**Kick-off: a pair of comedy stage robots**

Our science theatre wants two robots that perform spoken double acts for families. The theatre's own workshop will build them, two pairs a year: one for the house and one for touring. Tall plays the straight part. It has an egg-shaped head with a visor. Short plays the fool and is little more than a dome on a skirt. Neither has arms. They act by facing each other or the audience, by changing their eyes and by speaking.

What we need:

- Tall stands 1,000 mm high. Short stays under 600 mm.
- Each fits a 750 × 750 mm plan, for the lift and the van, and weighs at most 30 kg. Two people carry it up the stage steps.
- On level stage floor each reaches 0.5 m/s within half a second, and makes a quarter turn on the spot in 1.5 s.
- Each has a stop button that a stagehand can reach from behind. It cuts the drive and brings the robot to rest within 0.5 m. Releasing it must not restart anything.
- Children will push Tall. It must stand 40 N at 800 mm height, from any side.
- Tall leads, so it must sense obstacles ahead and beside it.
- Each runs for two hours between charges. Worn batteries are changed in our workshop with hand tools.
- The scripts run on a 13-inch laptop in each robot, 300 × 210 × 26 mm, 2 kg, with its sockets in one short side. The robots talk to each other by its radio link.
- No works, wiring or fasteners should catch the eye from the front rows.

Material, bought parts and outside work should stay near €12,000 a pair. We have no budget for production tooling that only pays back over hundreds of pieces. Processes and suppliers are open.

# The design

**What the acting asks of the machine**

Apart from eyes and voice, all the acting is done by turning, so the drive matters most. At the 30 kg limit, 0.5 m/s in half a second takes 30 N. Rolling drag at 2% adds 6 N. Carrying loads the frame with about 300 N. The push of 40 N at 800 mm is the hard case, because the wheels must stay inside a 750 mm plan and out of sight.

**One base for two characters**

Two different chassis would suit the two bodies better, but they would double the drawings, boards and spares. I use one base, with its deck at 237 mm, under both. Tall gets a frame on top; Short's dome closes over the same deck. The price is that Short carries eight range sensors that can't see out. They stay idle.

Two driven wheels, 330 mm apart, and an omni wheel, fixed 220 mm behind the axle, turn the robot about its own middle. Four driven wheels would scrub in every turn and need two more motors. Three contacts also need no springs.

**Getting two motors between the wheels**

Each gearmotor with its encoder is 122.5 mm long. End to end, with their 22 mm shafts, they need 289 mm, and the tub is 266 mm wide inside. So one motor lies ahead of the axle and the other behind it, each driving by a toothed belt, 20 to 28 teeth. The second drive is the first turned half round.

The motor gives 1.5 N·m, so each wheel gets 1.5 × 1.4 × 0.97 = 2.04 N·m. On 195 mm wheels the pair pushes with 2 × 2.04 / 0.0975 = 42 N, against the 36 N needed.

At the 4 N·m peak the belt pulls with 4 / 0.0223 = 180 N. The motor's bracket therefore stands on four pillars on an 8 mm plate, screwed to the bearing housing. The pull never enters the 2 mm tub. Jack screws tighten the belt. The pillars' screws must come out to change it.

The 12 mm steel axle runs in two 6001 bearings. At the 30 kg limit each wheel of Tall carries about 99 N, 29 mm outside the outer bearing's middle, which bends the axle to about 17 MPa.

**Keeping Tall upright**

I take Tall at 27 kg, with its centre of mass 72 mm behind the axle and 350 mm up. On its wheels alone it tips forward at 9.81 × 72 / 350 = 2.0 m/s². The drives, held to 15 A together, can brake at 57 N / 27 kg = 2.1 m/s².

A wider track does nothing against tipping forward. Instead, two 8 mm aluminium outriggers under the tub carry four acetal skids, 12 mm above the floor. Tall leans about 5° before they touch. Then it stands 265 × 176 / 800 = 58 N from behind and 265 × 132 / 800 = 44 N from the side.

**Power, and a stop that stays stopped**

Three 12 V, 9 Ah lead batteries hold 324 Wh. Lithium would save several kilograms but costs more and needs its own protection. Here the 7.7 kg sits low, where it helps. With about 95 W drawn and 70% of the charge usable, they last 2.4 hours.

The stop button drops the motor relay, and braking relays put 1.5 Ω across each motor. The resistors give their heat to the tub's walls. Only a separate reset button pulls the relays in again. Reset, main switch, fuses and charging socket sit on the battery door, reached through Tall's tail slot or a hatch in Short's back.

**Skins for two pairs a year**

Injection moulds are out at this volume, and hand-laid laminate costs days of labour per shell. Large smooth skins are vacuum-formed over simple tools and routed: ABS for the ivory shells, smoked acrylic for Short's skirt and front. Pieces with sockets, bosses or stepped edges, such as the cheeks, the eye panel, the slot ledges and Tall's crown, are sintered in nylon and painted.

Tall's trunk is 534 mm wide at the hem, 480 mm at its narrowest and 536 mm at the chest. In one piece it would lock on its tool, so it parts into front and back halves, with 2.3° of draft, and again at a waist seam. Printed straps behind the side seams tie the skins to the chassis.

Chassis pieces are laser-cut 5052 aluminium, bent where needed, with pressed-in nuts. Axles, hubs and housings are turned.

**Faces that read from the back row**

Displays behind a mirrored visor would lose light. So the chromed visor covers only the lower face, and two 4.3-inch displays look out above it through open windows in a black panel. Short's displays sit in its silver face. Speakers hide behind Tall's cheek ports and in Short's ears.

**Heads that come off without tools**

Visible screws would spoil both domes. Tall's head drops into a slanted collar. Four wedges centre it, two coned pins set its angle and magnets hold it. Short's dome snaps onto four posts, whose 8.6 mm knobs squeeze rubber bushes of 8 mm bore.

Each hangs on one 10 mm harness, coiled on the laptop. It is long enough to stand the head on the floor before unplugging it at a keyed socket on the laptop's tray.

With its head off, Tall is lifted by two bow handles on a 5 mm plate, 150 N each. That plate stands on four posts of 20 mm profile. Short is lifted by its steel front loop, 110 N, and a handle behind a hand hole, 150 N.

**Building and servicing**

The drives are finished and tensioned on the bench and go into the tub as units. Shelf and boards, nose, bulkhead, battery box and deck follow, then batteries, door and wheels. The adapter plate with its modules comes next, then the laptop and the shells, except that the front of Tall's skirt goes on before its upper plate.

For batteries, the back of Tall's skirt comes off after two screws. Short's dome and then its skirt must come off, which is slower.

**Check against the brief**

- Height: met. Tall is 1,000 mm, Short about 514 mm.
- Plan: met. Tall is 536 × 660 mm over its stop button, Short 522 × 580 mm.
- Mass: about 27 and 22 kg by estimate, 49 kg for the pair; to be weighed.
- Carrying: to be tested with a 30 kg lift. Tall's handles lie almost 290 mm below its collar, which is an awkward reach. So Tall is to have two webbing straps with grips, 350 mm long, which aren't in the model yet. Hung from the handles, they bring the hold about 50 mm above the collar. The lift must go up the stage steps, where the grips ride high, and also show that the straps don't chafe the collar.
- Speed and start: met by calculation, 42 N against 36 N at rated current. The inertia of rotors and wheels eats into that margin, but for the first second the two motors may draw 15 A instead of 11 A, which gives about 57 N. Wheels at 120 rpm would give 1.2 m/s; the controller holds 0.6 m/s.
- Quarter turn: about 1 s by calculation, with the mass taken at 200 mm radius; to be timed.
- Stop: about 0.25 m from 0.6 m/s by estimate; to be tested. Reach from behind and no restart: met.
- Push: met by calculation from behind, with 58 N, and from the front, with 265 × 148 / 800 = 49 N. From the sides 44 N is a thin margin on an estimated mass and centre of mass, so it is to be tested. A swivelling castor could swing forward under the body and leave 265 × 88 / 800 = 29 N from the front, and the rear skids touch too late to help. The omni wheel stands in a fixed fork, where such a castor's wheel would trail, and keeps the 49 N whichever way Tall last drove; it may rumble on the stage. A slanting push from the front first leans Tall on a rear skid, which moves its centre of mass 20 mm back and leaves 265 × 128 / 800 = 42 N, so this too is to be tested.
- Sensing: eight sonars and a scanner look out of Tall's slots; to be tested for echoes from the slot edges.
- Two hours: 2.4 by estimate; to be tested. A full charge at 2 A takes more than 13 hours, so it is an overnight job.
- Battery change with hand tools: met.
- Laptop: fit met. It lies strapped on a padded tray, sockets forward. The radio link between the two is to be tested with all shells on.
- Clean front: met on Tall's visor, which is bonded, because screws would show there; its joint is to be tested. Tall's sensors look out of its slots, and would stand out against ivory. So the slots and the base behind them are painted matt black, and the sonars are bought with black guards, because paint could clog these. How much still shows there, and through Short's smoked skirt, is to be tested under stage light.
- Price: not costed. Material, bought parts and outside work have to be priced against the €12,000 before release. The common base, lead batteries, formed skins and the absence of moulds serve it.

One more trade-off: there is no parking brake, so a robot that is switched off can creep on a ramp. Each needs four wedges, still missing from the model, 20 mm high and 150 mm wide, that pass under its skirt from the side and chock both driven wheels, ahead and behind, before it is switched off there. Their outer ends stick out, to be gripped.

design.py (build123d, millimetres) builds the pieces and their assembly, and ends with product, the parts list, where each made piece names the folder of its shop programs. Part 1 of 4:

FILE: design.py
"""A pair of comedy stage robots, Tall and Short, each on the same two-wheel base.

Each robot is drawn in a frame of its own: the origin lies on the floor under the middle of the axle, and it faces -y.
"""

import math
from functools import cache

from build123d import *


# ---------------------------------------------------------------- stage
TALL_AT, TALL_HEADING = (-375, -10), 43.7
SHORT_AT, SHORT_HEADING = (376, 13), 2.7

# ---------------------------------------------------------------- skins
WALL = 3
PANE = 2.6  # formed front panel and mirror
BOND = 0.1  # glue line behind a skin
GAP = 0.4  # visible seam between two panels
CUTTER_R = 4  # corners of routed openings; their lips and the skirts' hems are left square
EYE_BLEND = 3  # round the eyes' windows
LAP = 8  # flange of a panel behind its neighbour
FAR = 600  # length of cutting bodies

# Tall's trunk, skirt and chest in one skin. Rows: z, half width, front, back, fullness at the front and at the back.
TRUNK = [(-30, 276, -282, 278, 2.0, 2.2), (40, 267, -260, 290, 2.0, 2.25), (100, 260, -242, 299, 2.0, 2.35), (160, 252, -224, 308, 1.95, 2.45),
         (220, 245, -203, 320, 1.9, 2.55), (280, 240, -187, 330, 1.8, 2.65), (340, 240, -185, 336, 1.7, 2.65), (410, 246, -196, 338, 1.7, 2.6),
         (480, 255, -218, 338, 1.75, 2.55), (540, 259, -241, 337, 1.85, 2.4), (600, 262, -263, 337, 1.95, 2.27), (660, 265, -281, 338, 2.05, 2.15),
         (720, 268, -287, 340, 2.05, 2.08), (770, 265, -282, 337, 2.05, 2.05), (815, 254, -268, 324, 2.05, 2.05), (855, 238, -250, 304, 2.05, 2.05),
         (890, 217, -226, 279, 2.05, 2.05), (920, 193, -197, 250, 2.05, 2.05), (945, 167, -167, 218, 2.05, 2.05)]
SEAM_Y, SEAM_GAP = 26, 1.2  # upright seam between front and back halves
LEAN = 0.04  # draft of both halves at that seam
FOOT_Z, WAIST_Z, WAIST_GAP = 40, 474, 1.5
STOP_T, STOP_SET, HOOK_W = 1, 1, 16  # tongues in these seams and hooks under the hem, all below the skin, locate it for bonding
# Slots across the skirt: floor, ceiling, and the y of the back wall at each
UPPER_SLOT, LOWER_SLOT, SONAR_SLOT, TAIL_SLOT = (364, 411, -103, -114), (270, 316, -70, -82), (157, 222, -40, -46), (157, 222, 135, 141)
RIM_DEPTH, SONAR_WINDOW = 20, 203  # ledge round the sonar and tail slots, and half the width between the sonar slot's end walls
SCANNER_Y, SCANNER_HOLE = -105, 56  # a range scanner looks out of the lower slot
STRAP_W, STRAP_PITCH, FOOT_T, GUSSET = 84, 60, 6, 90  # straps behind the side seams
SKIRT_SCREW_X, CHEST_SCREW_X = 175, 195
LIP_W, LIP_LAP, LIP_SCREW_Y = 240, 15, (-180, 295)  # lap joint at the waist
COVER_SCREW_AT = [(325.5, 250, -9.7), (338.2, 460, 0)]  # y, z, slope; the skirt's back comes off for the batteries
TAIL_SCREWS, COVER_WASHER_T, INSERT_D, INSERT_HOLE = [(-20, 220), (20, 220)], 1, 5, 10  # M4 heat-set inserts
TALL_STOP_Z, STOP_POD_D = 620, 50

# Tall's head is an ellipsoid that sits in the chest's slanted collar.
HEAD_AT, HEAD_R = (0, SEAM_Y, 720), (263, 307, 280)
COLLAR_Z, COLLAR_TILT = 777, 23.3  # height of the collar's top at y = 0, and its slope
RING_T, RING_W, HEAD_INSET = 3, 26, 1.5
BROW_AT, BROW_TILT = (-156, 855), 18.8  # y, z of the brow's corner, and its slope
CHEEK_TOP = [(-62, 823), (-30, 811), (-2, 806), (14, 797), (21, 778)]  # y, z; it runs on from the brow
VISOR_SIDE = [(157, 640), (160, 780), (178, 885)]  # x, z
CROWN_MID, CROWN_R = -59, (176, 200)  # seen square to the collar
MIRROR_TOP, MIRROR_TILT = (0, -272, 787), 6
LARGE_PORT, SMALL_PORT = (206, 803, 44, -78), (194, 739, 32, -140)  # x, z, bore, y of the floor
PORT_WALL, PORT_BLEND = 5, 4
CHEEK_SPEAKER = (190, -66, 793)
PORT_BACKS = (CHEEK_SPEAKER[1] - LARGE_PORT[3], WALL)  # behind each floor; the large port reaches the speaker's seat and closes its collar
TALL_EYE, TALL_EYE_YAW, TALL_EYE_PITCH, TALL_EYE_ROLL = (97, -212, 829), 28, 22, -3
CAMERA_AT = (0, -232, 826)
MAGNET_D, MAGNET_H, MAGNET_TURNS = 10, 3, (20, 160, 235, 305)
GUIDE_TURNS, GUIDE_W, GUIDE_H, GUIDE_LEAD, GUIDE_FOOT, GUIDE_T = (40, 140, 250, 290), 16, 30, 15, 14, 4  # a spigot of four wedges on the collar centres the head
PIN_D, PIN_TIP, PIN_CONE, PIN_HEAD, PIN_HEAD_H = 8, 2, 10, 12, 2  # two coned pins clock it

# Short's dome is an ellipsoid too: two sides, with a band of four panels between them.
DOME_AT, DOME_R, DOME_RIM = (0, 16, 257), (261, 290, 258), 182
PANEL_HALF, BAND_HALF, BAND_CORNER, BAND_SET = 103, 153, 42, 1.5
FACE_TILT, FACE_EDGE, FACE_ARCH = 45, -60, 19  # the face's lower edge, seen from the front and above
EAR_TILT, EAR_D, EAR_FLOOR, EAR_BOSS, EAR_BLEND, EAR_RIB = 18, 130, 226, 10, 2, (6, 2.5)
FORK_X, FORK_W, FORK_JAW, FORK_ROOM, TONGUE_X, TONGUE_W = 234, 50, (4, 8), 0.5, 244, 20  # a fork under each ear locates the dome's bracket
SHORT_EYE, SHORT_EYE_YAW, SHORT_EYE_PITCH, SHORT_EYE_ROLL = (72, -122, 456), 33, 56, 28
RIB_X, RIB_Z, RIB_T, RIB_DEPTH = (-50, 0, 50), (192, 243, 302, 361), 2.5, 6
SHORT_STOP_AT, SHORT_STOP_TILT = (0, 264, 373), 31
# Short's skirt. Rows: z, then half the outline from nose to tail.
SKIRT = [(0, (0, -226), (70, -220), (140, -203), (206, -182), (242, -151), (250, -95), (242, 20), (219, 145), (170, 242), (92, 293), (0, 306)),
         (85, (0, -219), (68, -213), (137, -195), (198, -171), (232, -139), (242, -86), (235, 22), (209, 139), (161, 232), (87, 282), (0, 294)),
         (170, (0, -210), (61, -204), (121, -183), (174, -150), (203, -112), (216, -60), (214, 27), (195, 133), (152, 222), (82, 271), (0, 282)),
         (255, (0, -198), (54, -192), (108, -170), (155, -133), (183, -92), (198, -42), (200, 31), (185, 129), (143, 213), (77, 260), (0, 270))]
SKIRT_FOOT, SKIRT_WALL = 23, 2.6
GROOVE = (107, 139, -193)  # floor, ceiling, and the y of its back wall
LINER_T, NOTCH_W, NOTCH_Z, NOTCH_BACK = 4, 54, 66, -180
LINER_END = (128, 109)  # x at its foot and top: behind the skin it ends on a slant, where it is still 2 thick
# A hatch through dome and skirt leads to main switch, reset button, fuses and charging socket. Short is carried by its loop, and by a handle behind the hand hole.
HATCH_W, HATCH_R, SKIRT_HATCH, DOME_HATCH, HAND_HOLE, BRIDGE_RIB = 150, 8, (160, 246), (170, 232), (254, 330), 10  # lower and upper edges
FLANGE_WINDOW, FLANGE_WINDOW_Y = (270, 392), 38  # the skirt lifts off over the laptop's tray
LOOP_D, LOOP_W, LOOP_R, LOOP_Y, LOOP_Z, LOOP_THREAD = 8, 152, 16, -258, 33, 30
POST_AT = [(x, DOME_AT[1] + y) for x in (154, -154) for y in (-88, 88)]  # the dome snaps onto four posts
POST_D, NECK_D, KNOB_D, KNOB_RAMP, KNOB_H = 16, 8, 8.6, 0.6, 1.8
BRACKET_T, BRACKET_X, BRACKET_HOLE, GROMMET_LIP = 6, 138, 16, 2
BRACKET_WINDOWS = [(198, 0, 52, 120), (176, -142, 44, 60), (176, 142, 44, 60)]  # x, y, width, length

# ---------------------------------------------------------------- base
SHEET, PLATE = 2, 3
EDGE_BREAK = 0.3  # chamfer on the cut edges of deck, outriggers and upper plate, too small to draw
WHEEL_D, WHEEL_W, TRACK = 195, 47, 330
AXLE_Z = WHEEL_D / 2
DECK_Z, FLOOR_Z, TUB_HALF, TUB_FRONT, TUB_BACK = 237, 55, 135, -85, 80
TUB_TOP, FLANGE = DECK_Z - PLATE, 23
NOSE_Y, NOSE_HALF = -152, 72
BAND_Z, BAND_Y, BAND_R, BAND_END, BAND_T = 178, -62, (137, 107), -36, 12
SONAR_Z, SONAR_D, SONAR_MOUTH, SONAR_SET, SONAR_PLUG = 204, 43, 38, 4, 12
SONARS = [(27, -166.9, 10), (78, -150, 30), (119, -115, 52), (137, -61, 90)]  # x, y, heading
DECK_EDGE = [(0, -176), (80, -160), (135, -118), (175, -62), (190, 10), (180, 100), (152, 180), (104, 234), (0, 260)]
BOX_HALF, BOX_Z, BOX_BACK, MAT_T = 102.5, 100, 233.5, 6
BATTERY, BATTERY_Y, BATTERY_PITCH = (65, 151, 94), 157.9, 65.1
TERMINAL_Y, TERMINAL_PITCH, TERMINAL = 201, 44, (6.3, 0.8, 6)
FUSE, FUSE_LEAD_Z = (9, 14, 22), 13
BATTERY_Z = BOX_Z + SHEET + MAT_T
CUSHION = (140, 50, 3)  # foam on both walls and the bulkhead takes up the batteries' tolerance
KEEPER, KEEPER_Y = (196, 25, 33), 118  # foam, squeezed 1 between deck and batteries
PULL_W, PULL_T, PULL_HOOK, PULL_LOOP = 20, 0.8, 12, (34, 4)  # a strap on each battery, its finger loop lying flat
CASTOR_Y, CASTOR_TRAIL, CASTOR_D, CASTOR_T, CASTOR_HOLES = 190, 30, 75, 3, (19, 61.5)  # a fixed castor, whose omni wheel stands where a swivelling one would trail
CASTOR_HALF, CASTOR_BUSH, BARREL_R, BARREL_HALF, BARREL_COUNT = 20, (8.4, 12), 8.5, 12, 6  # half the room in its fork; bore and diameter; barrels in each of the wheel's two rows
SHELF_Z, SHELF_Y, BOARD_LIFT = 138, (-100, 75), 10
LARGE_BOARD, SMALL_BOARD, BOARD_T, BOARD_R, BOARD_MARGIN, BOARD_HOLE = (110, 88), (110, 66), 1.6, 3, 5, 3.2
BOARD_AT = {"Power board": (60, 28), "Motor board": (-60, 28), "Control board": (-60, -62), "Sonar board": (60, -62)}
BOARD_SIZE = dict(zip(BOARD_AT, (LARGE_BOARD, LARGE_BOARD, SMALL_BOARD, SMALL_BOARD)))
PLUGS = {  # where the leads plug in, on each board; all lie under the deck's window
    "Power board": {"Battery 1": (-8, 26), "Battery 2": (2, 26), "Battery 3": (12, 26), "Charger": (-12, 13), "Motor fuse": (-22.5, 26), "Switch": (25, 26),
                    "Motors": (-48.5, 5.5), "Converter": (26, 0), "Brake": (-41, -31), "Stop": (-30, -33), "Reset": (-19, -33), "Logic": (-4, -33), "USB hub": (12, -33), "Amplifier": (24, -33)},
    "Motor board": {"Motors": (48, -10), "left": (-22, 29), "right": (26, 29), "left resistor": (-9, 28), "right resistor": (39, 28), "Drive": (0, -36), "Brake": (45, -30)},
    "Control board": {"Drive": (5, 26), "Logic": (29, 26), "left": (2, 14), "right": (18, 14), "Serial adapter": (34, 14), "Sonars": (36, 2)},
    "Sonar board": {"Sonars": (-30, 18), **{k: (7.5 * k - 48, -4) for k in range(8)}},
}
SHELF_PORT, DECK_PORT, BULKHEAD_PORTS = (0, -22.5), (-3, 34), [(-55, 216), (55, 216)]
# The boards are plugged through a window in the deck. The adapter plate then covers its back, and a lid its front.
FRONT_WINDOW, BACK_WINDOW, WINDOW_R = (70, -76, -4), (94, -14, 62), 8  # half width, front, back
LID_LAP, LID_SCREWS = 3, [(-15, 6), (15, 6)]
BELT_SIGHT = (20, 8)  # a slot under each belt, for its tension gauge
DOOR_SCREW, DOOR_PLAY, DOOR_TAB_X, DOOR_TAB_W = (220, 216), 0.2, 60, 20
BULKHEAD_PLAY = 0.3  # on each side, so that the bulkhead slides into the tub when both are coated
PANEL_Z, RESET_X, FUSE_X, SWITCH_X, SOCKET_X = 214, -60, {"Motor fuse": -35, "Auxiliary fuse": -11}, 15, 45  # the row of controls on the door
TAB_DEPTH, TAB_PITCH, RESET_DEPTH = 20, 7, 23  # to the ends of the tabs of switch and fuse holders, and of the reset button
# The braking resistors give their heat to the tub's walls.
RESISTOR, RESISTOR_FOOT, RESISTOR_LUG, RESISTOR_HOLES, RESISTOR_AT = (49, 15, 15), 2.5, 34, [(-19.85, -10.7), (19.85, 10.7)], (12, 198)
MOTOR_RATIO, MOTOR_TEETH, AXLE_TEETH, BELT_TEETH, BELT_PITCH, BELT_W = 27, 20, 28, 45, 5, 10  # 37.8 to 1 in all
BELT_CENTRES, MOTOR_FACE, MOTOR_PCD, MOTOR_HOLE, MOTOR_BOSS = 52.11, 75, 32, 4.3, 25
MOTOR_D, GEARHEAD_L, MOTOR_L, ENCODER_L, SHAFT_D, SHAFT_L, SHAFT_FLAT = 42, 41.5, 67, 14, 8, 22, 3
# Each motor stands on four pillars on its bearing housing, so that the belt's pull stays out of the tub. Two jack screws slide the pillars in their slots.
PILLAR_Y, PILLAR_Z, PILLAR_RIM, PILLAR_SLIDE, JACK_FROM, JACK_L = (24, 46), 30, 8, 5, 8, 12  # from the axle
MOTOR_BRACKET_T, DRIVE_PLATE_T, DRIVE_PLATE_NOSE = 4, 8, 31
# along the axle, from the robot's middle
PULLEY_AT, PULLEY_L, HOUSING_FROM, HOUSING_TO, HUB_FROM, HUB_TO, WEB_AT, WEB_T = 80, 21, 105, 140, 143, 173, 153, 8
AXLE_D, BEARING_D, BEARING_W = 12, 28, 8  # bearing 6001
AXLE_SEAT, HOUSING_SEAT = AXLE_D + 0.01, BEARING_D - 0.01  # m5 and M7
KEY_W, KEY_L, KEY_AT, KEY_SHAFT, KEY_HUB = 4, 16, (91, 154), 2.5, 1.8  # DIN 6885 A
HOUSING_D, HOUSING_PILOT, HOUSING_FLANGE, HOUSING_FLANGE_T, HOUSING_PCD = 38, 36, 60, 10, 49
HUB_D, HUB_FLANGE, HUB_FLANGE_T, HUB_PCD, RIM_D = 30, 60, 8, 45, 150
AXLE_THREAD, WASHER_T, PULLEY_HUB, PULLEY_WALL, SET_SCREW_L = 11, 1.2, 6, 7.5, 6
COLLAR_D, HOUSING_BORE, SLIP, EDGE = 16, 25, 0.03, 0.5
SPACER_FROM, SPACER_TO = HOUSING_FROM + BEARING_W, HOUSING_TO - BEARING_W  # it backs the outer bearing's inner ring while the axle is pressed in, and turns with both
END_PLAY = 0.4  # the spacer alone sets the bearings apart: the outer one stands so far off its shoulder in the housing
SPACER_D, SPACER_BORE, SPACER_NOSE, RELIEF_D = 24.4, 12.1, 2, 11.9
CLIP_D, CLIP_T, CLIP_GROOVE = 11.5, 1, 1.1  # circlip DIN 471
TUB_SCREWS = [(x, y) for x in (-121, 121) for y in (-20, 55)]
BOX_SCREWS = [(x, y) for x in (-115, 115) for y in (110, 200)]
BAND_SCREWS = [(-108, -96), (-50, -143), (50, -143), (108, -96)]
NOSE_SCREWS, SHELF_SCREWS, BULKHEAD_SCREWS = [(-73, 76), (-73, 160)], [(-40, 152), (35, 152)], [(65, 80), (65, 205)]  # y, z
FLOOR_SCREWS = [(-35, -137), (35, -137)]  # they tie the tub's floor, and on Short the loop's bracket, to the foot of the nose
BOX_FRONT_SCREWS = [(x, z) for x in (-115, 115) for z in (126, 205)]
SKIRT_SCREWS = [(x * SKIRT_SCREW_X, SEAM_Y + y * STRAP_PITCH / 2) for x in (-1, 1) for y in (-1, 1)]
LOOP_SCREWS, LOOP_BRACKET_Y, LOOP_END = [(-76, -82), (76, -82)], -190, -175
# Tall runs on its two wheels and castor. Four skids on two outriggers clear the floor, and catch it in a hard stop or under a push.
OUTRIGGER, OUTRIGGER_W, OUTRIGGER_T = [(95, -135), (115, -80), (115, 70), (166, 210)], 32, 8  # middle line, from skid to skid
OUTRIGGER_SCREWS = [(OUTRIGGER[1][0], y) for y in (-62, 62)]
SKID_D, SKID_CLEAR, SKID_EDGE, SKID_THREAD = 20, 12, 3, 14
SKID_H = FLOOR_Z - OUTRIGGER_T - SKID_CLEAR

# ---------------------------------------------------------------- frame and what it carries
ADAPTER_T, ADAPTER_HALF, ADAPTER_Y = 4, 100, (-68, 186)
ADAPTER_TOP = DECK_Z + ADAPTER_T
NECK_H = BRACKET_T + 2 * GROMMET_LIP
POST_H = DOME_AT[2] - NECK_H / 2 - DECK_Z - PLATE  # from the skirt's flange to the dome's grommets
ADAPTER_SCREWS = [(side * x, y) for side in (-1, 1) for x, y in ((85, -57), (48, 165))]
FRAME_AT = [(x, y) for x in (-85, 85) for y in (-35, 170)]
PROFILE, UPPER_Z, UPPER_T, STANDOFF_D, STANDOFF_H, POST_THREAD = 20, 464, 5, 14, 36, 14
UPPER_TOP = UPPER_Z + UPPER_T
# Bow handles on the chassis: Short's stands behind its laptop; Tall's two flank its centre of mass, and are reached with its head off.
HANDLE_PITCH, HANDLE_H, HANDLE_BAR, HANDLE_R, HANDLE_THREAD = 128, 51, (20, 13), 20, 13
SHORT_HANDLE_Y, TALL_HANDLE_AT = 258, (160, 72)
HANDLE_PLATE, HANDLE_PLATE_Y, HANDLE_PLATE_SCREWS = (146, 79), 190, [(x, y) for x in (-60, 60) for y in (197, 225)]
TRAY, TRAY_Y, TRAY_LIP, REAR_LIP_X, PAD_T = (230, 320), 68, 18, (75, 105), 4
# Dome, head and chest part from the base at keyed plugs on the tray's front lip. The harness is long enough to stand dome or head on the floor first.
FRONT_LIP, PARTING_Z, PARTING = (64, 72), 54, {"Head": (-10, 20), "Chest": (20, 12)}  # x, thread
GX = {12: (15, 9.5, 10, 9.6, 5.4, 35), 20: (24, 13, 13.5, 17, 11, 46)}  # by thread: flange, reach before and behind the panel, bore, circle of the contacts, plug's length
HARNESS_D, HARNESS_COIL = 10, [(-10, 175, 39), (80, 175, 39), (80, 0, 39), (-85, 0, 39), (-85, 175, 50), (60, 175, 51)]  # its corners over the tray
P_CLIP_W, P_CLIP_T, P_CLIP_SCREW, P_CLIP_PILOT = 10, 1.2, 13, 3.2  # it anchors the harness under the crown
TALL_CLIP_AT, SHORT_CLIP_AT = (0, -20, 983), (0, 60, 498)
LAPTOP, LAPTOP_STRAP_Y, LAPTOP_STRAP_W, STRAP_SLOT_Z = (210, 300, 26), (15, 120), 20, 12
# The laptop's ports lie in its short side, which looks ahead, clear of the tray's lip.
PORT_X, PORT_Z, PLUG_GRIP = {"Power plug": -45, "USB plug": -72, "Audio plug": 50}, 9, 28
USB_A, BARREL, JACK = (12, 4.5, 12), (5.5, 10), (3.5, 14)  # USB type A, 5.5 mm barrel plug, 3.5 mm stereo jack
UNITS = {"USB hub": ((-55, 55), (84, 36, 16), 90), "Amplifier": ((55, 55), (70, 50, 20), 90),
         "Converter": ((-48, 130), (56, 34, 20), 0), "Serial adapter": ((48, 130), (50, 22, 12), 0)}  # place, size, heading
SCANNER, SCANNER_SCREWS, UNIT_EAR, UNIT_EAR_T = (50, 50, 41), [(x, SCANNER_Y + 17) for x in (-20, 20)], 6, 2.5
PICTURE, DISPLAY, DISPLAY_PITCH, DISPLAY_PLUG, CAMERA_PITCH = (98, 55), (105, 67, 5), 113, 11, 28
SPEAKER_W, SPEAKER_PITCH, SPEAKER_CONE, SPEAKER_T, SPEAKER_DEPTH, STOP_DEPTH = 52, 42, 46, 2, 32, 47
RISER_X, BEND = 123, 3.6  # leads rise beside the tray, and bend at so many diameters
WIRE = {0.22: 1.4, 0.33: 1.6, 0.5: 1.6, 1.5: 2.5, 2.5: 3.2}  # single cores: mm2, and diameter over the insulation
BUNDLE_D, PORT_LEADS = 10, (8, 6)  # leads lie on this circle in a grommet; so many pass each port of the bulkhead
BATTERY_ROWS, BATTERY_BIGHT, DOOR_ROWS, DOOR_BIGHT = (180, 158), 70, (178, 152), 110  # slack in the battery box: y there and back, and how far aside
COMB_Y, COMB_PITCH, COMB_HOLES, COMB_HOLE, COMB_T = 49, 12, 8, 3.3, 6  # rubber that grips the rising leads
CLEAR = {3: 3.4, 4: 4.5, 5: 5.5, 6: 6.6, 8: 9}  # clearance holes
TAP_DRILL = {3: 2.5, 4: 3.3, 5: 4.2}
CLINCH = {3: 4.2, 4: 5.4, 5: 6.4}  # holes for self-clinching nuts and standoffs
PILOT = 2.3  # for 2.9 tapping screws in nylon
SPRUNG = 0.04  # a sprung socket grips its plug or tab
PLAY = 0.3  # in cut and printed holes that locate a part
STOP_HOLE, SWITCH_HOLE, FUSE_HOLE, SOCKET_HOLE, GROMMET_HOLE = 22.3, (19.2, 13), (17, 9), {12: 12.2, 20: 20.2}, 20  # standard panel cut-outs

LOW = (Align.CENTER, Align.CENTER, Align.MIN)
HIGH = (Align.CENTER, Align.CENTER, Align.MAX)
SIDES = (-1, 1)


def toward(pitch, yaw=0):
    """The direction that looks ahead, raised by pitch and turned to +x by yaw."""
    p, y = math.radians(pitch), math.radians(yaw)
    return Vector(math.cos(p) * math.sin(y), -math.cos(p) * math.cos(y), math.sin(p))


def facing(origin, pitch, yaw=0, roll=0):
    """The plane at origin that faces that way, its x level before the roll."""
    way = toward(pitch, yaw)
    return Plane(Plane(origin, toward(0, yaw + 90), way).location * Rot(0, 0, roll))


COLLAR = facing((0, 0, COLLAR_Z), 90 - COLLAR_TILT)
CHEST_TOP = COLLAR.offset(-RING_T - BOND)
CROWN = facing(HEAD_AT, 90 - COLLAR_TILT)
FACE = facing(DOME_AT, FACE_TILT)
EAR_PLANE = facing(DOME_AT, EAR_TILT, 90)
ACROSS = Rot(0, 0, 45) * Rot(0, 35, 0) * Rot(90, 0, 0)  # how long pieces lie in the printer
HALF_TURN = Pos(DOME_AT) * Rot(0, 0, 180) * Pos(DOME_AT).inverse()  # Short's dome is alike at front and back
TALL_EYES = [facing((s * TALL_EYE[0], *TALL_EYE[1:]), TALL_EYE_PITCH, s * TALL_EYE_YAW, s * TALL_EYE_ROLL) for s in SIDES]
SHORT_EYES = [facing((s * SHORT_EYE[0], *SHORT_EYE[1:]), SHORT_EYE_PITCH, s * SHORT_EYE_YAW, -s * SHORT_EYE_ROLL) for s in SIDES]
CAMERA = facing(CAMERA_AT, 15)
MIRROR = facing(MIRROR_TOP, 90 - MIRROR_TILT)
TALL_STOP = facing((0, 340, TALL_STOP_Z), 0, 180)
SHORT_STOP = facing(SHORT_STOP_AT, SHORT_STOP_TILT, 180)
TALL_CLIP, SHORT_CLIP = (facing(at, -90) for at in (TALL_CLIP_AT, SHORT_CLIP_AT))
COVER_PLANES = [facing((0, y, z), slope, 180) for y, z, slope in COVER_SCREW_AT]
RESISTOR_PLANES = [facing((s * (TUB_HALF - SHEET), *RESISTOR_AT), 0, -s * 90) for s in SIDES]
SONAR_PLANES = [facing((s * x, y, SONAR_Z), 0, s * heading).offset(-SONAR_SET) for s in SIDES for x, y, heading in SONARS[::s]]


# ================================================================ skins
def inward(point, along, up, wall):
    """The point moved level, so that it lies wall behind the skin."""
    normal = along.cross(up).normalized()
    return point - Vector(normal.X, normal.Y) * wall / (1 - normal.Z**2)


def flank(row, side, turn):
    """A point on a row of the trunk's front (side -1) or back half (side 1), from +x round to -x."""
    z, half, *sizes = row
    depth, fullness = sizes[side > 0] - SEAM_Y, sizes[2 + (side > 0)]
    r = (abs(math.cos(turn)) ** fullness + abs(math.sin(turn)) ** fullness) ** (-1 / fullness)
    y = depth * r * math.sin(turn)
    return Vector((half - LEAN * side * y) * r * math.cos(turn), SEAM_Y + y, z)


@cache
def trunk(side, wall=0, past=0):
    """Half of Tall's trunk, or the room that lies wall behind its skin and reaches past the seam."""
    sections = []
    for k, row in enumerate(TRUNK):
        below, above = TRUNK[max(k - 1, 0)], TRUNK[min(k + 1, len(TRUNK) - 1)]
        turns = [math.pi * i / 16 for i in range(17)]
        points = [inward(flank(row, side, t), (flank(row, side, t + 0.01) - flank(row, side, t - 0.01)) * side, flank(above, side, t) - flank(below, side, t), wall) for t in turns]
        ends = [points[-1] + (-LEAN * past, -side * past), points[0] + (LEAN * past, -side * past)] if past else []
        back = [points[-1], *ends, points[0]]
        sections.append(Wire([Edge.make_spline(points, parameters=list(range(17))), *map(Edge.make_line, back, back[1:])]))
    return Solid.make_loft(sections)


@cache
def skirt(wall=0):
    """Short's skirt as a solid, or the room that lies wall behind its skin."""

    def half_rim(points):
        return Edge.make_spline(points, tangents=[(1, 0, 0), (-1, 0, 0)], parameters=[k / (len(points) - 1) for k in range(len(points))])

    rims = [half_rim([Vector(x, y, z) for x, y in half]).geom_adaptor() for z, *half in SKIRT]
    sections = []
    for k, rim in enumerate(rims):
        below, above = rims[max(k - 1, 0)], rims[min(k + 1, len(rims) - 1)]
        edge = half_rim([inward(Vector(rim.Value(t)), Vector(rim.DN(t, 1)), Vector(above.Value(t)) - Vector(below.Value(t)), wall) for t in (i / 20 for i in range(21))])
        sections.append(Wire([edge, edge.mirror(Plane.YZ)]))
    return Solid.make_loft(sections)


@cache
def egg(centre, radii, wall):
    ball = Solid.make_sphere(100, Plane((0, 0, 0), (0, 0, -1), (1, 0, 0)))
    return ball.transform_geometry(Matrix([[(r - wall) / 100 * (i == j) for j in range(3)] + [c] for i, (r, c) in enumerate(zip(radii, centre))]))


def head(wall=0):
    return egg(HEAD_AT, HEAD_R, wall)


def dome(wall=0):
    return egg(DOME_AT, DOME_R, wall)


def block(x=(-FAR, FAR), y=(-FAR, FAR), z=(-FAR, 2 * FAR), on=Plane.XY):
    """A box between these limits."""
    (x0, x1), (y0, y1), (z0, z1) = map(sorted, (x, y, z))
    return on.location * Pos(x0, y0, z0) * Solid.make_box(x1 - x0, y1 - y0, z1 - z0)


def prism(outline, plane, start=-FAR, end=FAR):
    """A flat outline drawn out square to a plane."""
    return Solid.extrude((plane.offset(start) * outline).face(), plane.z_dir * (end - start))


def rod(plane, d, start, end):
    return Solid.make_cylinder(d / 2, end - start, plane.offset(start))


def slot_outline(slot, grow=0):
    """A slot across a skirt, seen from the side."""
    z0, z1, y0, y1 = slot
    out = math.copysign(1, y0)
    with BuildSketch() as outline:
        Polygon((out * FAR, z0 - grow), (y0 - out * grow, z0 - grow), (y1 - out * grow, z1 + grow), (out * FAR, z1 + grow), align=None)
        fillet(outline.vertices().sort_by(lambda v: abs(v.X))[:2], CUTTER_R + grow)
    return outline.sketch


def slot_cut(slot, grow=0):
    return prism(slot_outline(slot, grow), Plane.YZ)


def blend_mouths(radius):
    """Rounds the edges of the openings in a panel's outer face."""
    fillet([edge for mouth in faces().sort_by(SortBy.AREA)[-1].inner_wires() for edge in mouth.edges()], radius)


def cut_face(solid, plane):
    """The outline in which a plane cuts a solid, lying flat."""
    return plane.to_local_coords(solid.intersect(plane * Face.make_rect(4 * FAR, 4 * FAR)).faces()[0])


# ---------------------------------------------------------------- Tall: skirt and chest
def trunk_shell(side, z0, z1):
    return (trunk(side) & block(y=(SEAM_Y + side * SEAM_GAP / 2, side * FAR), z=(z0, z1))) - trunk(side, WALL, 1)


def make_skirt_front():
    with BuildPart() as shell:
        add(trunk_shell(-1, FOOT_Z, WAIST_Z))
        for slot in (UPPER_SLOT, LOWER_SLOT, SONAR_SLOT):
            add(slot_cut(slot), mode=Mode.SUBTRACT)
    return shell.part


def make_skirt_back():
    with BuildPart() as shell:
        add(trunk_shell(1, FOOT_Z, WAIST_Z))
        add(slot_cut(TAIL_SLOT), mode=Mode.SUBTRACT)
        for plane in COVER_PLANES:
            add(rod(plane, CLEAR[4], -2 * WALL, WALL), mode=Mode.SUBTRACT)
    return shell.part


def make_chest_front():
    with BuildPart() as shell:
        add(trunk_shell(-1, WAIST_Z + WAIST_GAP, TRUNK[-2][0]))
        split(bisect_by=CHEST_TOP, keep=Keep.BOTTOM)
    return shell.part


def make_chest_back():
    with BuildPart() as shell:
        add(trunk_shell(1, WAIST_Z + WAIST_GAP, TRUNK[-2][0]))
        split(bisect_by=CHEST_TOP, keep=Keep.BOTTOM)
        add(rod(TALL_STOP, STOP_POD_D + GAP, -30, 30), mode=Mode.SUBTRACT)
    return shell.part


def slot_liner(slot):
    """Floor, back wall and ceiling of a slot, bonded behind the skin."""
    with BuildPart() as liner:
        add(slot_cut(slot, WALL))
        add(slot_cut(slot), mode=Mode.SUBTRACT)
        add(trunk(int(math.copysign(1, slot[2])), WALL + BOND), mode=Mode.INTERSECT)
    return liner.part


def make_upper_liner():
    return slot_liner(UPPER_SLOT)


def make_lower_liner():
    with BuildPart() as liner:
        add(slot_liner(LOWER_SLOT))
        with BuildSketch(Plane.XY.offset(LOWER_SLOT[0])):
            with Locations((0, SCANNER_Y)):
                RectangleRounded(SCANNER_HOLE, SCANNER_HOLE, 6)
        extrude(amount=2 * WALL, both=True, mode=Mode.SUBTRACT)
    return laid_across(liner.part)


def slot_rim(slot, half=FAR):
    return slot_liner(slot) - (trunk(int(math.copysign(1, slot[2])), RIM_DEPTH) & block((-half, half)))


def laid_across(part):
    """A long piece, turned to lie across the printer's chamber."""
    with BuildPart() as piece:
        add(ACROSS * part)
    return piece.part


def make_sonar_rim():
    return laid_across(slot_rim(SONAR_SLOT, SONAR_WINDOW))


def make_tail_rim():
    return laid_across(slot_rim(TAIL_SLOT))


STRAP_Y = (SEAM_Y - STRAP_W / 2, SEAM_Y + STRAP_W / 2)


@cache
def room(wall):
    """Both halves of the room in the trunk."""
    return trunk(-1, wall) + trunk(1, wall)


def seam_strap(z0, z1, foot_z, screw_x):
    """A ribbed strip behind the side seam, with a foot for two screws and a gusset between them. The skins' edges butt against its tongue."""
    toe = screw_x - 10
    with BuildPart() as strap:
        add(block((toe, FAR), STRAP_Y, (z0, z1)) - room(2 * WALL))
        add(block((toe, FAR), (SEAM_Y - WALL / 2, SEAM_Y + WALL / 2), (z0, z1)) - room(RIM_DEPTH))
        add(block((toe, FAR), STRAP_Y, (foot_z, foot_z + FOOT_T)))
        with BuildSketch(Plane.XZ.offset(-SEAM_Y)):
            Polygon((toe, foot_z), (toe + GUSSET, foot_z), (toe + GUSSET, foot_z + GUSSET), (toe, foot_z + FOOT_T), align=None)
        extrude(amount=WALL / 2, both=True)
        add(room(WALL + BOND), mode=Mode.INTERSECT)
        add((block((toe, FAR), (SEAM_Y - STOP_T / 2, SEAM_Y + STOP_T / 2), (z0 + 20, z1 - 20)) & room(STOP_SET)) - room(1.5 * WALL))
        with Locations((screw_x, SEAM_Y, foot_z)), GridLocations(0, STRAP_PITCH, 1, 2):
            Cylinder(CLEAR[4] / 2, FOOT_T, align=LOW, mode=Mode.SUBTRACT)
    return strap.part


@cache
def skirt_strap():
    """The skirt's hem stands on its hook."""
    hem, y = FOOT_Z - BOND, (STRAP_Y[0], STRAP_Y[0] + HOOK_W)
    with BuildPart() as strap:
        add(seam_strap(FOOT_Z + 2 * BOND, WAIST_Z - 20, DECK_Z, SKIRT_SCREW_X))
        add((block((0, FAR), y, (hem - WALL, hem)) & trunk(-1, STOP_SET)) - trunk(-1, 3 * WALL))
        add((block((0, FAR), y, (hem - 1, hem + 20)) & trunk(-1, 1.5 * WALL)) - trunk(-1, 3 * WALL))
    return strap.part


def make_left_skirt_strap():
    return laid_across(skirt_strap())


def make_right_skirt_strap():
    return laid_across(mirror(skirt_strap(), Plane.YZ))


@cache
def make_left_chest_strap():
    """Its upper end butts under the collar's ring."""
    with BuildPart() as strap:
        add(seam_strap(UPPER_TOP, COLLAR_Z + 30, UPPER_TOP, CHEST_SCREW_X))
        split(bisect_by=CHEST_TOP, keep=Keep.BOTTOM)
    return strap.part


def make_right_chest_strap():
    return mirror(make_left_chest_strap(), Plane.YZ)


def waist_lip(side):
    """It stands up into the chest as a lap, and its foot lies under the upper plate."""
    y, waist = LIP_SCREW_Y[side > 0], Plane.XY.offset(WAIST_Z)
    with BuildPart() as lip:
        add(prism(cut_face(trunk(side, WALL + 0.8), waist), waist, -1, LIP_LAP))
        if side < 0:  # the bonded lip has a ledge, which lies on the skirt's upper edge
            add(prism(cut_face(trunk(side, STOP_SET), waist), waist, BOND, BOND + STOP_T))
        add(prism(cut_face(trunk(side, 2 * WALL + 1), waist), waist, -2, LIP_LAP), mode=Mode.SUBTRACT)
        add((block(z=(WAIST_Z - 25, WAIST_Z)) & trunk(side, WALL + BOND)) - trunk(side, 2 * WALL + 1.5, 1))
        add(block((-LIP_W / 2, LIP_W / 2), (SEAM_Y + side * 80, side * FAR)), mode=Mode.INTERSECT)
        add(block((-15, 15), (y - side * 8, side * FAR), (UPPER_Z - 12, UPPER_Z)) & trunk(side, 2 * WALL))
        add(rod(Plane((0, y, UPPER_Z)), INSERT_D, -INSERT_HOLE, 0), mode=Mode.SUBTRACT)
    return lip.part


def make_front_lip():
    return waist_lip(-1)


def make_back_lip():
    with BuildPart() as lip:
        add(waist_lip(1))
        add(rod(COVER_PLANES[1], INSERT_D, -WALL - INSERT_HOLE, 0), mode=Mode.SUBTRACT)
    return lip.part


def make_tail_block():
    """It reaches from the deck to the skirt's back, and takes its lower screw."""
    (x, y), top = TAIL_SCREWS[1], COVER_SCREW_AT[0][1] + 12
    with BuildPart() as tail:
        with BuildSketch(Plane.XY.offset(DECK_Z)):
            Polygon((x + 8, y - 8), (x + 8, y + 120), (-x - 8, y + 120), (-x - 8, y - 8), align=None)
        extrude(amount=FOOT_T)
        with BuildSketch(Plane.YZ):
            Polygon((y - 8, DECK_Z), (y + 120, DECK_Z), (y + 120, top), (y + 30, top), (y - 8, DECK_Z + FOOT_T), align=None)
        extrude(amount=7, both=True)
        add(trunk(1, WALL + BOND), mode=Mode.INTERSECT)
        add(rod(COVER_PLANES[0], INSERT_D, -WALL - INSERT_HOLE, 0), mode=Mode.SUBTRACT)
        with Locations([(*at, DECK_Z) for at in TAIL_SCREWS]):
            Cylinder(CLEAR[4] / 2, FOOT_T, align=LOW, mode=Mode.SUBTRACT)
    return tail.part


def make_stop_pod():
    with BuildPart() as pod:
        add(rod(TALL_STOP, STOP_POD_D + 2 * LAP, -14, 0) & trunk(1, WALL + BOND))
        add(rod(TALL_STOP, STOP_POD_D, -14, 0))
        add(rod(TALL_STOP, STOP_POD_D - 2 * WALL, -14, -WALL), mode=Mode.SUBTRACT)
        add(rod(TALL_STOP, STOP_HOLE, -14, 0), mode=Mode.SUBTRACT)
    return pod.part


# ---------------------------------------------------------------- Tall: head
def head_ellipse(inset):
    """Centre and half axes of the head's section on the collar."""
    (a, b, c), tilt = HEAD_R, math.radians(COLLAR_TILT)
    x, y, z = COLLAR.to_local_coords(Vector(HEAD_AT))
    along = (math.cos(tilt) / b) ** 2 + (math.sin(tilt) / c) ** 2
    skew = math.sin(tilt) * math.cos(tilt) * (1 / c**2 - 1 / b**2)
    left = math.sqrt(1 - z**2 * ((math.sin(tilt) / b) ** 2 + (math.cos(tilt) / c) ** 2 - skew**2 / along))
    return y + z * skew / along, a * left - inset, left / math.sqrt(along) - inset


def on_ring(turn):
    y, a, b = head_ellipse(RING_W / 2 + 2)
    return round(a * math.cos(math.radians(turn)), 1), round(y + b * math.sin(math.radians(turn)), 1)


def in_bore(turn):
    """The place on the rings' inner edge whose x points outward."""
    (y, a, b), turn = head_ellipse(RING_W), math.radians(turn)
    return Location((a * math.cos(turn), y + b * math.sin(turn), 0), (0, 0, math.degrees(math.atan2(a * math.sin(turn), b * math.cos(turn)))))


MAGNET_AT, PIN_AT = [on_ring(turn) for turn in MAGNET_TURNS], [on_ring(90), on_ring(270)]


def ring(outline, pin_d):
    y, a, b = head_ellipse(RING_W)
    with BuildPart() as plate:
        with BuildSketch():
            add(outline)
            with Locations((0, y)):
                Ellipse(a, b, mode=Mode.SUBTRACT)
            with Locations(MAGNET_AT):
                Circle((MAGNET_D + PLAY) / 2, mode=Mode.SUBTRACT)
            with Locations(PIN_AT):
                Circle(pin_d / 2, mode=Mode.SUBTRACT)
        extrude(amount=RING_T, dir=(0, 0, 1))
    return plate.part


def make_collar_ring():
    return ring(cut_face(trunk(-1), COLLAR.offset(-RING_T)) + cut_face(trunk(1), COLLAR.offset(-RING_T)), PIN_D + 2 * PLAY)


def make_head_ring():
    y, a, b = head_ellipse(HEAD_INSET)
    return ring(Pos(0, y) * Face(Wire([Edge.make_ellipse(a, b)])), PIN_D + 2 * BOND)


def make_head_guide():
    """Its foot is bonded under the collar's ring and its heel butts in the bore; the head's ring slides down its slope."""
    foot, heel, back = -RING_T - BOND, -2 * BOND, -GUIDE_LEAD - GUIDE_T
    with BuildPart() as guide:
        with BuildSketch(Plane.XZ):
            Polygon((GUIDE_FOOT, foot - GUIDE_T), (GUIDE_FOOT, foot), (heel, foot), (heel, -1), (heel - PLAY, 0), (heel - PLAY, RING_T + 1),
                    (-GUIDE_LEAD, GUIDE_H), (back, GUIDE_H), (-2 * GUIDE_T, foot - GUIDE_T), align=None)
        extrude(amount=GUIDE_W / 2, both=True)
    return guide.part


def make_head_pin():
    r, tip, top = PIN_D / 2, -RING_T - PIN_CONE, RING_T + PIN_HEAD_H
    with BuildPart() as pin:
        revolve(turned((0, tip), (PIN_TIP / 2, tip), (r, -RING_T), (r, RING_T), (PIN_HEAD / 2, RING_T), (PIN_HEAD / 2, top), (0, top)), Axis.Z)
    return pin.part


def face_outline(grow=0):
    """Visor and cheeks together, seen from the side."""
    y, z = BROW_AT
    brow = (y - 200, z + 200 * math.tan(math.radians(BROW_TILT)))
    top = [(y, z + grow) for y, z in CHEEK_TOP]
    with BuildSketch() as outline:
        with BuildLine():
            Line((brow[0], brow[1] + grow), top[0])
            Spline([(y + grow * k / 4, z) for k, (y, z) in enumerate(top)], tangents=[Vector(CHEEK_TOP[0]) - brow, (0.15, -1)])
            Polyline((top[-1][0] + grow, top[-1][1]), (top[-1][0] + grow + 20, 640), (brow[0], 600), (brow[0], brow[1] + grow))
        make_face()
    return outline.sketch


def visor_outline(grow=0):
    """The visor between the cheeks, seen from the front."""
    with BuildSketch() as outline:
        with BuildLine():
            sides = [ThreePointArc([(s * (x + grow), z) for x, z in VISOR_SIDE]) for s in SIDES]
            for end in (0, 1):
                Line(sides[0] @ end, sides[1] @ end)
        make_face()
    return outline.sketch


def crown_outline(grow=0):
    return Pos(0, CROWN_MID) * Face(Wire([Edge.make_ellipse(CROWN_R[0] + grow, CROWN_R[1] + grow)]))


def face_zone(grow=0):
    return prism(face_outline(grow), Plane.YZ)


def visor_zone(grow=0):
    return prism(visor_outline(grow), Plane.XZ, 0)


def crown_zone(grow=0):
    return prism(crown_outline(grow), CROWN, 0)


@cache
def head_shell(outside, inside):
    """The head's skin between two depths, above its ring."""
    return (head(outside) & block(z=(RING_T + BOND, FAR), on=COLLAR)) - head(inside)


def make_head_dome():
    with BuildPart() as shell:
        add(head_shell(0, WALL))
        add(face_zone(), mode=Mode.SUBTRACT)
        add(crown_zone(), mode=Mode.SUBTRACT)
    return shell.part


def add_clip_boss(plane, inside):
    """A seat for the clip of the harness, with its screw hole."""
    add(block((-HARNESS_D / 2, P_CLIP_SCREW + 7), (-P_CLIP_W / 2 - 1, P_CLIP_W / 2 + 1), (-30, 0), on=plane) & inside)
    add(rod(plane.shift_origin(plane.from_local_coords((P_CLIP_SCREW, 0))), P_CLIP_PILOT, -8.5, 0), mode=Mode.SUBTRACT)


def make_crown():
    with BuildPart() as crown:
        add((head_shell(0, WALL) & crown_zone(-GAP)) - face_zone(GAP))
        add((head_shell(WALL / 2, 2 * WALL) & crown_zone(-LAP / 4)) - crown_zone(-LAP) - face_zone(2 * LAP))
        add((head_shell(WALL + BOND, 2 * WALL - 0.5) & crown_zone(LAP)) - crown_zone(-LAP / 2) - face_zone(2 * LAP + 1))  # flange behind the dome
        add_clip_boss(TALL_CLIP, head(WALL / 2))
    return crown.part


@cache
def make_left_cheek():
    ports = [(facing((x, floor, z), 0), d) for x, z, d, floor in (LARGE_PORT, SMALL_PORT)]
    baffle = facing(CHEEK_SPEAKER, 0)
    with BuildPart() as cheek:
        add((head_shell(0, WALL) & face_zone(-GAP) & block((0, FAR))) - visor_zone(GAP) - block((0, VISOR_SIDE[0][0])))
        for (plane, d), back in zip(ports, PORT_BACKS):
            add(rod(plane, d + 2 * PORT_WALL, -back, FAR) & head(WALL / 2))
        add(prism(Face.make_rect(SPEAKER_W, SPEAKER_W), baffle, 0, 10) & head(WALL / 2))
        add(block(z=(-FAR, RING_T + BOND), on=COLLAR), mode=Mode.SUBTRACT)
        for plane, d in ports:
            add(rod(plane, d, 0, FAR), mode=Mode.SUBTRACT)
        blend_mouths(PORT_BLEND)
        add(rod(ports[0][0], ports[0][1] - 2 * WALL, -6, 0), mode=Mode.SUBTRACT)
        add(rod(baffle, SPEAKER_CONE, 0, 7), mode=Mode.SUBTRACT)
        with Locations(baffle), GridLocations(SPEAKER_PITCH, SPEAKER_PITCH, 2, 2):
            Cylinder(PILOT / 2, 8, align=LOW, mode=Mode.SUBTRACT)
    return cheek.part


def make_right_cheek():
    return mirror(make_left_cheek(), Plane.YZ)


def make_mirror():
    with BuildPart() as visor:
        add(head_shell(WALL - PANE, WALL) & visor_zone())
        split(bisect_by=MIRROR, keep=Keep.BOTTOM)
    return visor.part


def add_eye_sockets(eyes, inside, flare):
    """Behind each eye: a seat for the display, two screw holes, and a window that widens outward to a blended mouth."""
    (w, h, t), (pw, ph) = DISPLAY, PICTURE
    for eye in eyes:
        add(prism(Face.make_rect(DISPLAY_PITCH + 10, h + 5), eye, -t, 40) & inside)
    for eye in eyes:
        add(prism(Face.make_rect(w + 0.6, h + 0.6), eye, -t, 0), mode=Mode.SUBTRACT)
        add(Solid.make_loft([(eye.offset(z) * Face.make_rect(pw + flare * z, ph + flare * z)).outer_wire() for z in (0, 30)]), mode=Mode.SUBTRACT)
        for s in SIDES:
            add(rod(Plane(eye.location * Pos(s * DISPLAY_PITCH / 2, 0)), PILOT, -t, 3.6), mode=Mode.SUBTRACT)
    blend_mouths(EYE_BLEND)

def make_eye_panel():
    with BuildPart() as panel:
        add(head_shell(WALL + BOND, 2 * WALL) & visor_zone(LAP - 2) & face_zone(LAP) & block(z=(-2.5 * LAP, FAR), on=MIRROR))
        add_eye_sockets(TALL_EYES, head(WALL + 1), 0.6)
        add(prism(Face.make_rect(36, 24), CAMERA, 0, 40) & head(WALL + 1))  # seat of the camera
        add(rod(CAMERA, 14.6, 0, 12), mode=Mode.SUBTRACT)
        add(rod(CAMERA, 9, 0, 60), mode=Mode.SUBTRACT)
        with Locations(CAMERA), GridLocations(CAMERA_PITCH, 0, 2, 1):
            Cylinder(PILOT / 2, 9, align=LOW, mode=Mode.SUBTRACT)
    return panel.part


# ---------------------------------------------------------------- Short: dome
def band_outline(grow=0, arch=True):
    """The face, seen from the front and above."""
    half, edge, r = BAND_HALF + grow, FACE_EDGE - grow, BAND_CORNER + grow
    with BuildSketch() as outline:
        with BuildLine():
            FilletPolyline((PANEL_HALF, edge), (half, edge), (half, DOME_R[2]), radius=r)
            FilletPolyline((-PANEL_HALF, edge), (-half, edge), (-half, DOME_R[2]), radius=r)
            Line((half, DOME_R[2]), (-half, DOME_R[2]))
            ThreePointArc((-PANEL_HALF, edge), (0, edge + FACE_ARCH), (PANEL_HALF, edge)) if arch else Line((-PANEL_HALF, edge), (PANEL_HALF, edge))
        make_face()
    return outline.sketch


def band_zone(grow=0):
    return prism(band_outline(grow), FACE, 0)


@cache
def dome_shell(outside, inside, x0, x1):
    return (dome(outside) & block((x0, x1), z=(DOME_RIM, FAR))) - dome(inside)


FRONT_HALF = block(y=(-FAR, DOME_AT[1] - GAP / 2))


def make_side():
    with BuildPart() as shell:
        add(dome_shell(0, WALL, PANEL_HALF, FAR))
        add(band_zone() & block(y=(-FAR, DOME_AT[1])), mode=Mode.SUBTRACT)
        add(HALF_TURN * (band_zone() & block(y=(-FAR, DOME_AT[1]))), mode=Mode.SUBTRACT)
        add(rod(EAR_PLANE, EAR_D + GAP, 0, FAR), mode=Mode.SUBTRACT)
    return shell.part


def bracket_fork():
    """Two jaws with a lead-in take the bracket's edge, and the tongue between them enters its notch. The upper jaw lies on the bracket; the lower leaves room for thick sheet."""
    (_, y, z), (low, high), under, over = DOME_AT, FORK_JAW, BRACKET_T / 2 + FORK_ROOM, BRACKET_T / 2 + BOND
    with BuildPart() as fork:
        with BuildSketch(Plane.XZ.offset(-y)):
            for way, slot, jaw in (-1, under, low), (1, over, high):
                corners = (FORK_X, slot + 1), (FORK_X + 2, slot), (FAR, slot), (FAR, slot + jaw), (FORK_X, slot + jaw)
                Polygon([(x, z + way * h) for x, h in corners][::way], align=None)
        extrude(amount=FORK_W / 2, both=True)
        add(block((TONGUE_X, FAR), (y - TONGUE_W / 2, y + TONGUE_W / 2), (z - under, z + over)))
        add(dome(WALL + 1), mode=Mode.INTERSECT)
    return fork.part


def make_ear():
    floor = EAR_PLANE.offset(EAR_FLOOR)
    bore = rod(floor, EAR_D - 2 * WALL, 0, FAR)
    with BuildPart() as ear:
        add(rod(floor, EAR_D, -WALL, FAR) & dome())
        add(bore, mode=Mode.SUBTRACT)
        fillet(ear.faces().filter_by(GeomType.BSPLINE)[0].inner_wires()[0].edges(), EAR_BLEND)
        add((rod(floor, EAR_D + 2 * LAP, 0, FAR) & dome(WALL + BOND)) - dome(2 * WALL) - bore)  # flange behind the side
        add(bracket_fork() - bore)
        with BuildSketch(floor):
            with PolarLocations(EAR_D / 2 - WALL - 2, 4):
                Rectangle(*EAR_RIB)
        add(extrude(amount=EAR_D / 2, mode=Mode.PRIVATE) & dome(EAR_BLEND + 0.5))
        with BuildSketch(floor.offset(-WALL)):  # a closed collar seals the speaker's front from its back
            RectangleRounded(SPEAKER_W, SPEAKER_W, 5)
            Circle(SPEAKER_CONE / 2, mode=Mode.SUBTRACT)
        extrude(amount=WALL - EAR_BOSS)
        with BuildSketch(floor):  # sound slots
            for y in range(-18, 19, 6):
                with Locations((0, y)):
                    SlotOverall(2 * math.sqrt(22**2 - y**2), 3)
        extrude(amount=-WALL, mode=Mode.SUBTRACT)
        with Locations(floor.offset(-EAR_BOSS)), GridLocations(SPEAKER_PITCH, SPEAKER_PITCH, 2, 2):
            Cylinder(PILOT / 2, EAR_BOSS - 1.5, align=LOW, mode=Mode.SUBTRACT)
    return ear.part


@cache
def band_panel():
    """Half of the silver band. It lies a step below its neighbours, and has a flange behind them."""
    wide = (-BAND_HALF - 2 * LAP, BAND_HALF + 2 * LAP)
    with BuildPart() as panel:
        add(dome_shell(BAND_SET, BAND_SET + WALL, *wide) & band_zone(-GAP))
        add((dome_shell(WALL + BOND, 2 * WALL - 0.5, *wide) & band_zone(LAP)) - band_zone(-LAP))
        add(FRONT_HALF, mode=Mode.INTERSECT)
    return panel.part


def make_face_panel():
    with BuildPart() as panel:
        add(band_panel())
        add_eye_sockets(SHORT_EYES, dome(WALL), 1.5)
    return panel.part


def make_top_panel():
    with BuildPart() as panel:
        add(band_panel())
        add_clip_boss(Plane(HALF_TURN * SHORT_CLIP.location), dome(WALL))
    return panel.part


def lower_panel(wall):
    half = PANEL_HALF - GAP
    return (dome_shell(WALL - wall, WALL, -half, half) & FRONT_HALF) - band_zone()


def make_front_panel():
    with BuildPart() as panel:
        add(lower_panel(PANE))
    return panel.part


def make_rib_grid():
    with BuildPart() as grid:
        for x in RIB_X:
            add(block((x - RIB_T / 2, x + RIB_T / 2)))
        for z in RIB_Z:
            add(block((-PANEL_HALF - 2, PANEL_HALF + 2), z=(z - RIB_T / 2, z + RIB_T / 2)))
        for s in SIDES:
            add(block((s * (PANEL_HALF - 2), s * (PANEL_HALF + LAP))))  # behind the seams
        add((dome_shell(WALL + BOND, WALL + RIB_DEPTH, -BAND_HALF, BAND_HALF) & FRONT_HALF) - band_zone(LAP + 1), mode=Mode.INTERSECT)
    return grid.part


def hatch_outline(low, high):
    with BuildSketch() as outline:
        with Locations((0, (low + high) / 2)):
            RectangleRounded(HATCH_W, high - low, HATCH_R)
    return outline.sketch


def make_back_panel():
    stop = Plane(HALF_TURN * SHORT_STOP.location)
    with BuildPart() as panel:
        add(lower_panel(WALL))
        for s in SIDES:
            add((dome_shell(WALL / 2, 2 * WALL + 1.5, s * (PANEL_HALF - 1.5 * LAP), s * (PANEL_HALF - 2)) & FRONT_HALF) - band_zone(LAP + 1))
            add((dome_shell(WALL + BOND, 2 * WALL + 1, s * (PANEL_HALF - 4), s * (PANEL_HALF + LAP)) & FRONT_HALF) - band_zone(LAP + 2))
        add(rod(stop, STOP_POD_D + 2 * WALL, -WALL, 40) & dome(WALL / 3))
        add(rod(stop, STOP_POD_D, 0, 40), mode=Mode.SUBTRACT)
        add(rod(stop, STOP_HOLE, -WALL, 0), mode=Mode.SUBTRACT)
        for edge, way in (DOME_HATCH[1], 1), (HAND_HOLE[0], -1):  # ribs behind the bridge between the two openings
            add(dome_shell(WALL / 2, BRIDGE_RIB, LAP - PANEL_HALF, PANEL_HALF - LAP) & block(y=(-FAR, 0), z=(edge + way, edge + way * (1 + WALL))))
        for opening in DOME_HATCH, HAND_HOLE:
            add(prism(hatch_outline(*opening), Plane.XZ, 0), mode=Mode.SUBTRACT)
    return panel.part


def make_dome_bracket():
    """A segment that is bonded into each side, and holds the grommets for its two posts."""
    with BuildPart() as bracket:
        with BuildSketch() as outline:
            Ellipse(DOME_R[0] - WALL - BOND, DOME_R[1] - WALL - BOND)
            with Locations((BRACKET_X, 0)):
                Rectangle(FAR, FAR, align=(Align.MIN, Align.CENTER), mode=Mode.INTERSECT)
            fillet(outline.vertices().group_by(Axis.X)[0], CUTTER_R)
            for x, y, width, length in BRACKET_WINDOWS:
                with Locations((x, y)):
                    RectangleRounded(width, length, 20, mode=Mode.SUBTRACT)
            with Locations((TONGUE_X - PLAY, 0)):  # notch for the ear's tongue
                Rectangle(TONGUE_W, TONGUE_W + PLAY, align=(Align.MIN, Align.CENTER), mode=Mode.SUBTRACT)
            with Locations([(x, y - DOME_AT[1]) for x, y in POST_AT[:2]]):
                Circle(BRACKET_HOLE / 2, mode=Mode.SUBTRACT)
        extrude(amount=BRACKET_T)
    return bracket.part


# ---------------------------------------------------------------- Short: skirt
def skirt_windows():
    """The groove's notch, and the two notches for the loop, seen from the front."""
    with BuildSketch() as windows:
        with Locations((0, NOTCH_Z)):
            RectangleRounded(NOTCH_W, GROOVE[1] - NOTCH_Z - 5, CUTTER_R, align=(Align.CENTER, Align.MIN))
        with Locations((0, LOOP_Z - 14)), GridLocations(LOOP_W, 0, 2, 1):
            SlotOverall(40, LOOP_D + 4, rotation=90)
    return windows.sketch


def make_short_skirt():
    with BuildPart() as shell:
        add(skirt() & block(z=(SKIRT_FOOT, DECK_Z - BOND)))
        add(skirt(SKIRT_WALL), mode=Mode.SUBTRACT)
        add(block(y=(-FAR, GROOVE[2]), z=GROOVE[:2]), mode=Mode.SUBTRACT)
        for window in skirt_windows().faces():
            add(prism(window, Plane.XZ, 0), mode=Mode.SUBTRACT)
        add(prism(hatch_outline(*SKIRT_HATCH), Plane.XZ, end=0), mode=Mode.SUBTRACT)
    return shell.part


@cache
def make_left_groove_liner():
    """Floor, back wall and ceiling of the groove on one side of the notch, with the notch's wall and half of its floor."""
    (z0, z1, y), half = GROOVE, NOTCH_W / 2
    with BuildPart() as liner:
        with BuildSketch(Plane.XZ.offset(-y - LINER_T)):
            Polygon((half, z0 - LINER_T), (LINER_END[0], z0 - LINER_T), (LINER_END[1], z1 + LINER_T), (half, z1 + LINER_T), align=None)
        extrude(amount=FAR)
        add(block(y=(-FAR, y), z=(z0, z1)), mode=Mode.SUBTRACT)
        add(block((GAP / 2, half + LINER_T), (-FAR, NOTCH_BACK), (NOTCH_Z - LINER_T, z0)))
        add(block((0, half), z=(NOTCH_Z, z1)), mode=Mode.SUBTRACT)
        add(skirt(SKIRT_WALL + BOND), mode=Mode.INTERSECT)
    return liner.part


def make_right_groove_liner():
    return mirror(make_left_groove_liner(), Plane.YZ)


def make_skirt_flange():
    top = Plane.XY.offset(DECK_Z)
    with BuildPart() as flange:
        with BuildSketch():
            add(cut_face(skirt(), top))
            with Locations((0, FLANGE_WINDOW_Y)):
                RectangleRounded(*FLANGE_WINDOW, 40, mode=Mode.SUBTRACT)
            Rectangle(HATCH_W, FAR, align=(Align.CENTER, Align.MIN), mode=Mode.SUBTRACT)  # open over the hatch, where the handle stands
            with Locations(POST_AT):
                Circle(CLEAR[4] / 2, mode=Mode.SUBTRACT)
        extrude(amount=PLATE, dir=(0, 0, 1))
    return flange.part


# ================================================================ base
def fold(plane, *corners, t=SHEET):
    """The section of a sheet that lies to the left of these corners and is bent at a radius of one thickness."""
    points = [Vector(corner) for corner in corners]
    radii = [2 * t if (b - a).cross(c - b).Z > 0 else t for a, b, c in zip(points, points[1:], points[2:])]
    with BuildSketch(plane) as section:
        with BuildLine():
            FilletPolyline(points, radius=radii)
            offset(amount=t, side=Side.LEFT)
        make_face()
    return section.sketch


def pierce(plane, points, d, depth=FAR):
    """Round holes that reach this far to both sides of a plane."""
    with Locations(plane), Locations(points):
        Cylinder(d / 2, 2 * depth, mode=Mode.SUBTRACT)


def circle_points(d, count=4, start=45):
    return [(d / 2 * math.cos(turn), d / 2 * math.sin(turn)) for turn in (math.radians(start + 360 * k / count) for k in range(count))]


def grid_points(dx, dy, at=(0, 0)):
    return [(at[0] + i * dx / 2, at[1] + j * dy / 2) for i in SIDES for j in SIDES]


def both_sides(half):
    """A closed outline from its +x half, which may start and end on the middle line."""
    return [*half, *[(-x, y) for x, y in half[::-1] if x]]


INSIDE = TUB_HALF - SHEET
HOUSING_SCREWS = [(y, AXLE_Z + z) for y, z in circle_points(HOUSING_PCD)]
PILLAR_AT = [(s * PILLAR_Z, y) for s in SIDES for y in PILLAR_Y]
DRIVE_SCREWS, DRIVE_PLATE_AT = circle_points(HOUSING_PCD, 2, 90), INSIDE - HOUSING_FLANGE_T - DRIVE_PLATE_T
JACKS = [facing((s * PILLAR_Z, JACK_FROM, DRIVE_PLATE_AT + DRIVE_PLATE_T / 2), 0) for s in SIDES]
CASTOR_SCREWS = grid_points(*CASTOR_HOLES, (0, CASTOR_Y))
OUTRIGGER_NUTS = [(s * x, y) for s in SIDES for x, y in OUTRIGGER_SCREWS]
BELT_AT = PULLEY_AT + (PULLEY_HUB + PULLEY_L) / 2


def board_holes(size, at=(0, 0)):
    return grid_points(*(side - 2 * BOARD_MARGIN for side in size), at)


BOARD_SCREWS = [point for name, at in BOARD_AT.items() for point in board_holes(BOARD_SIZE[name], at)]
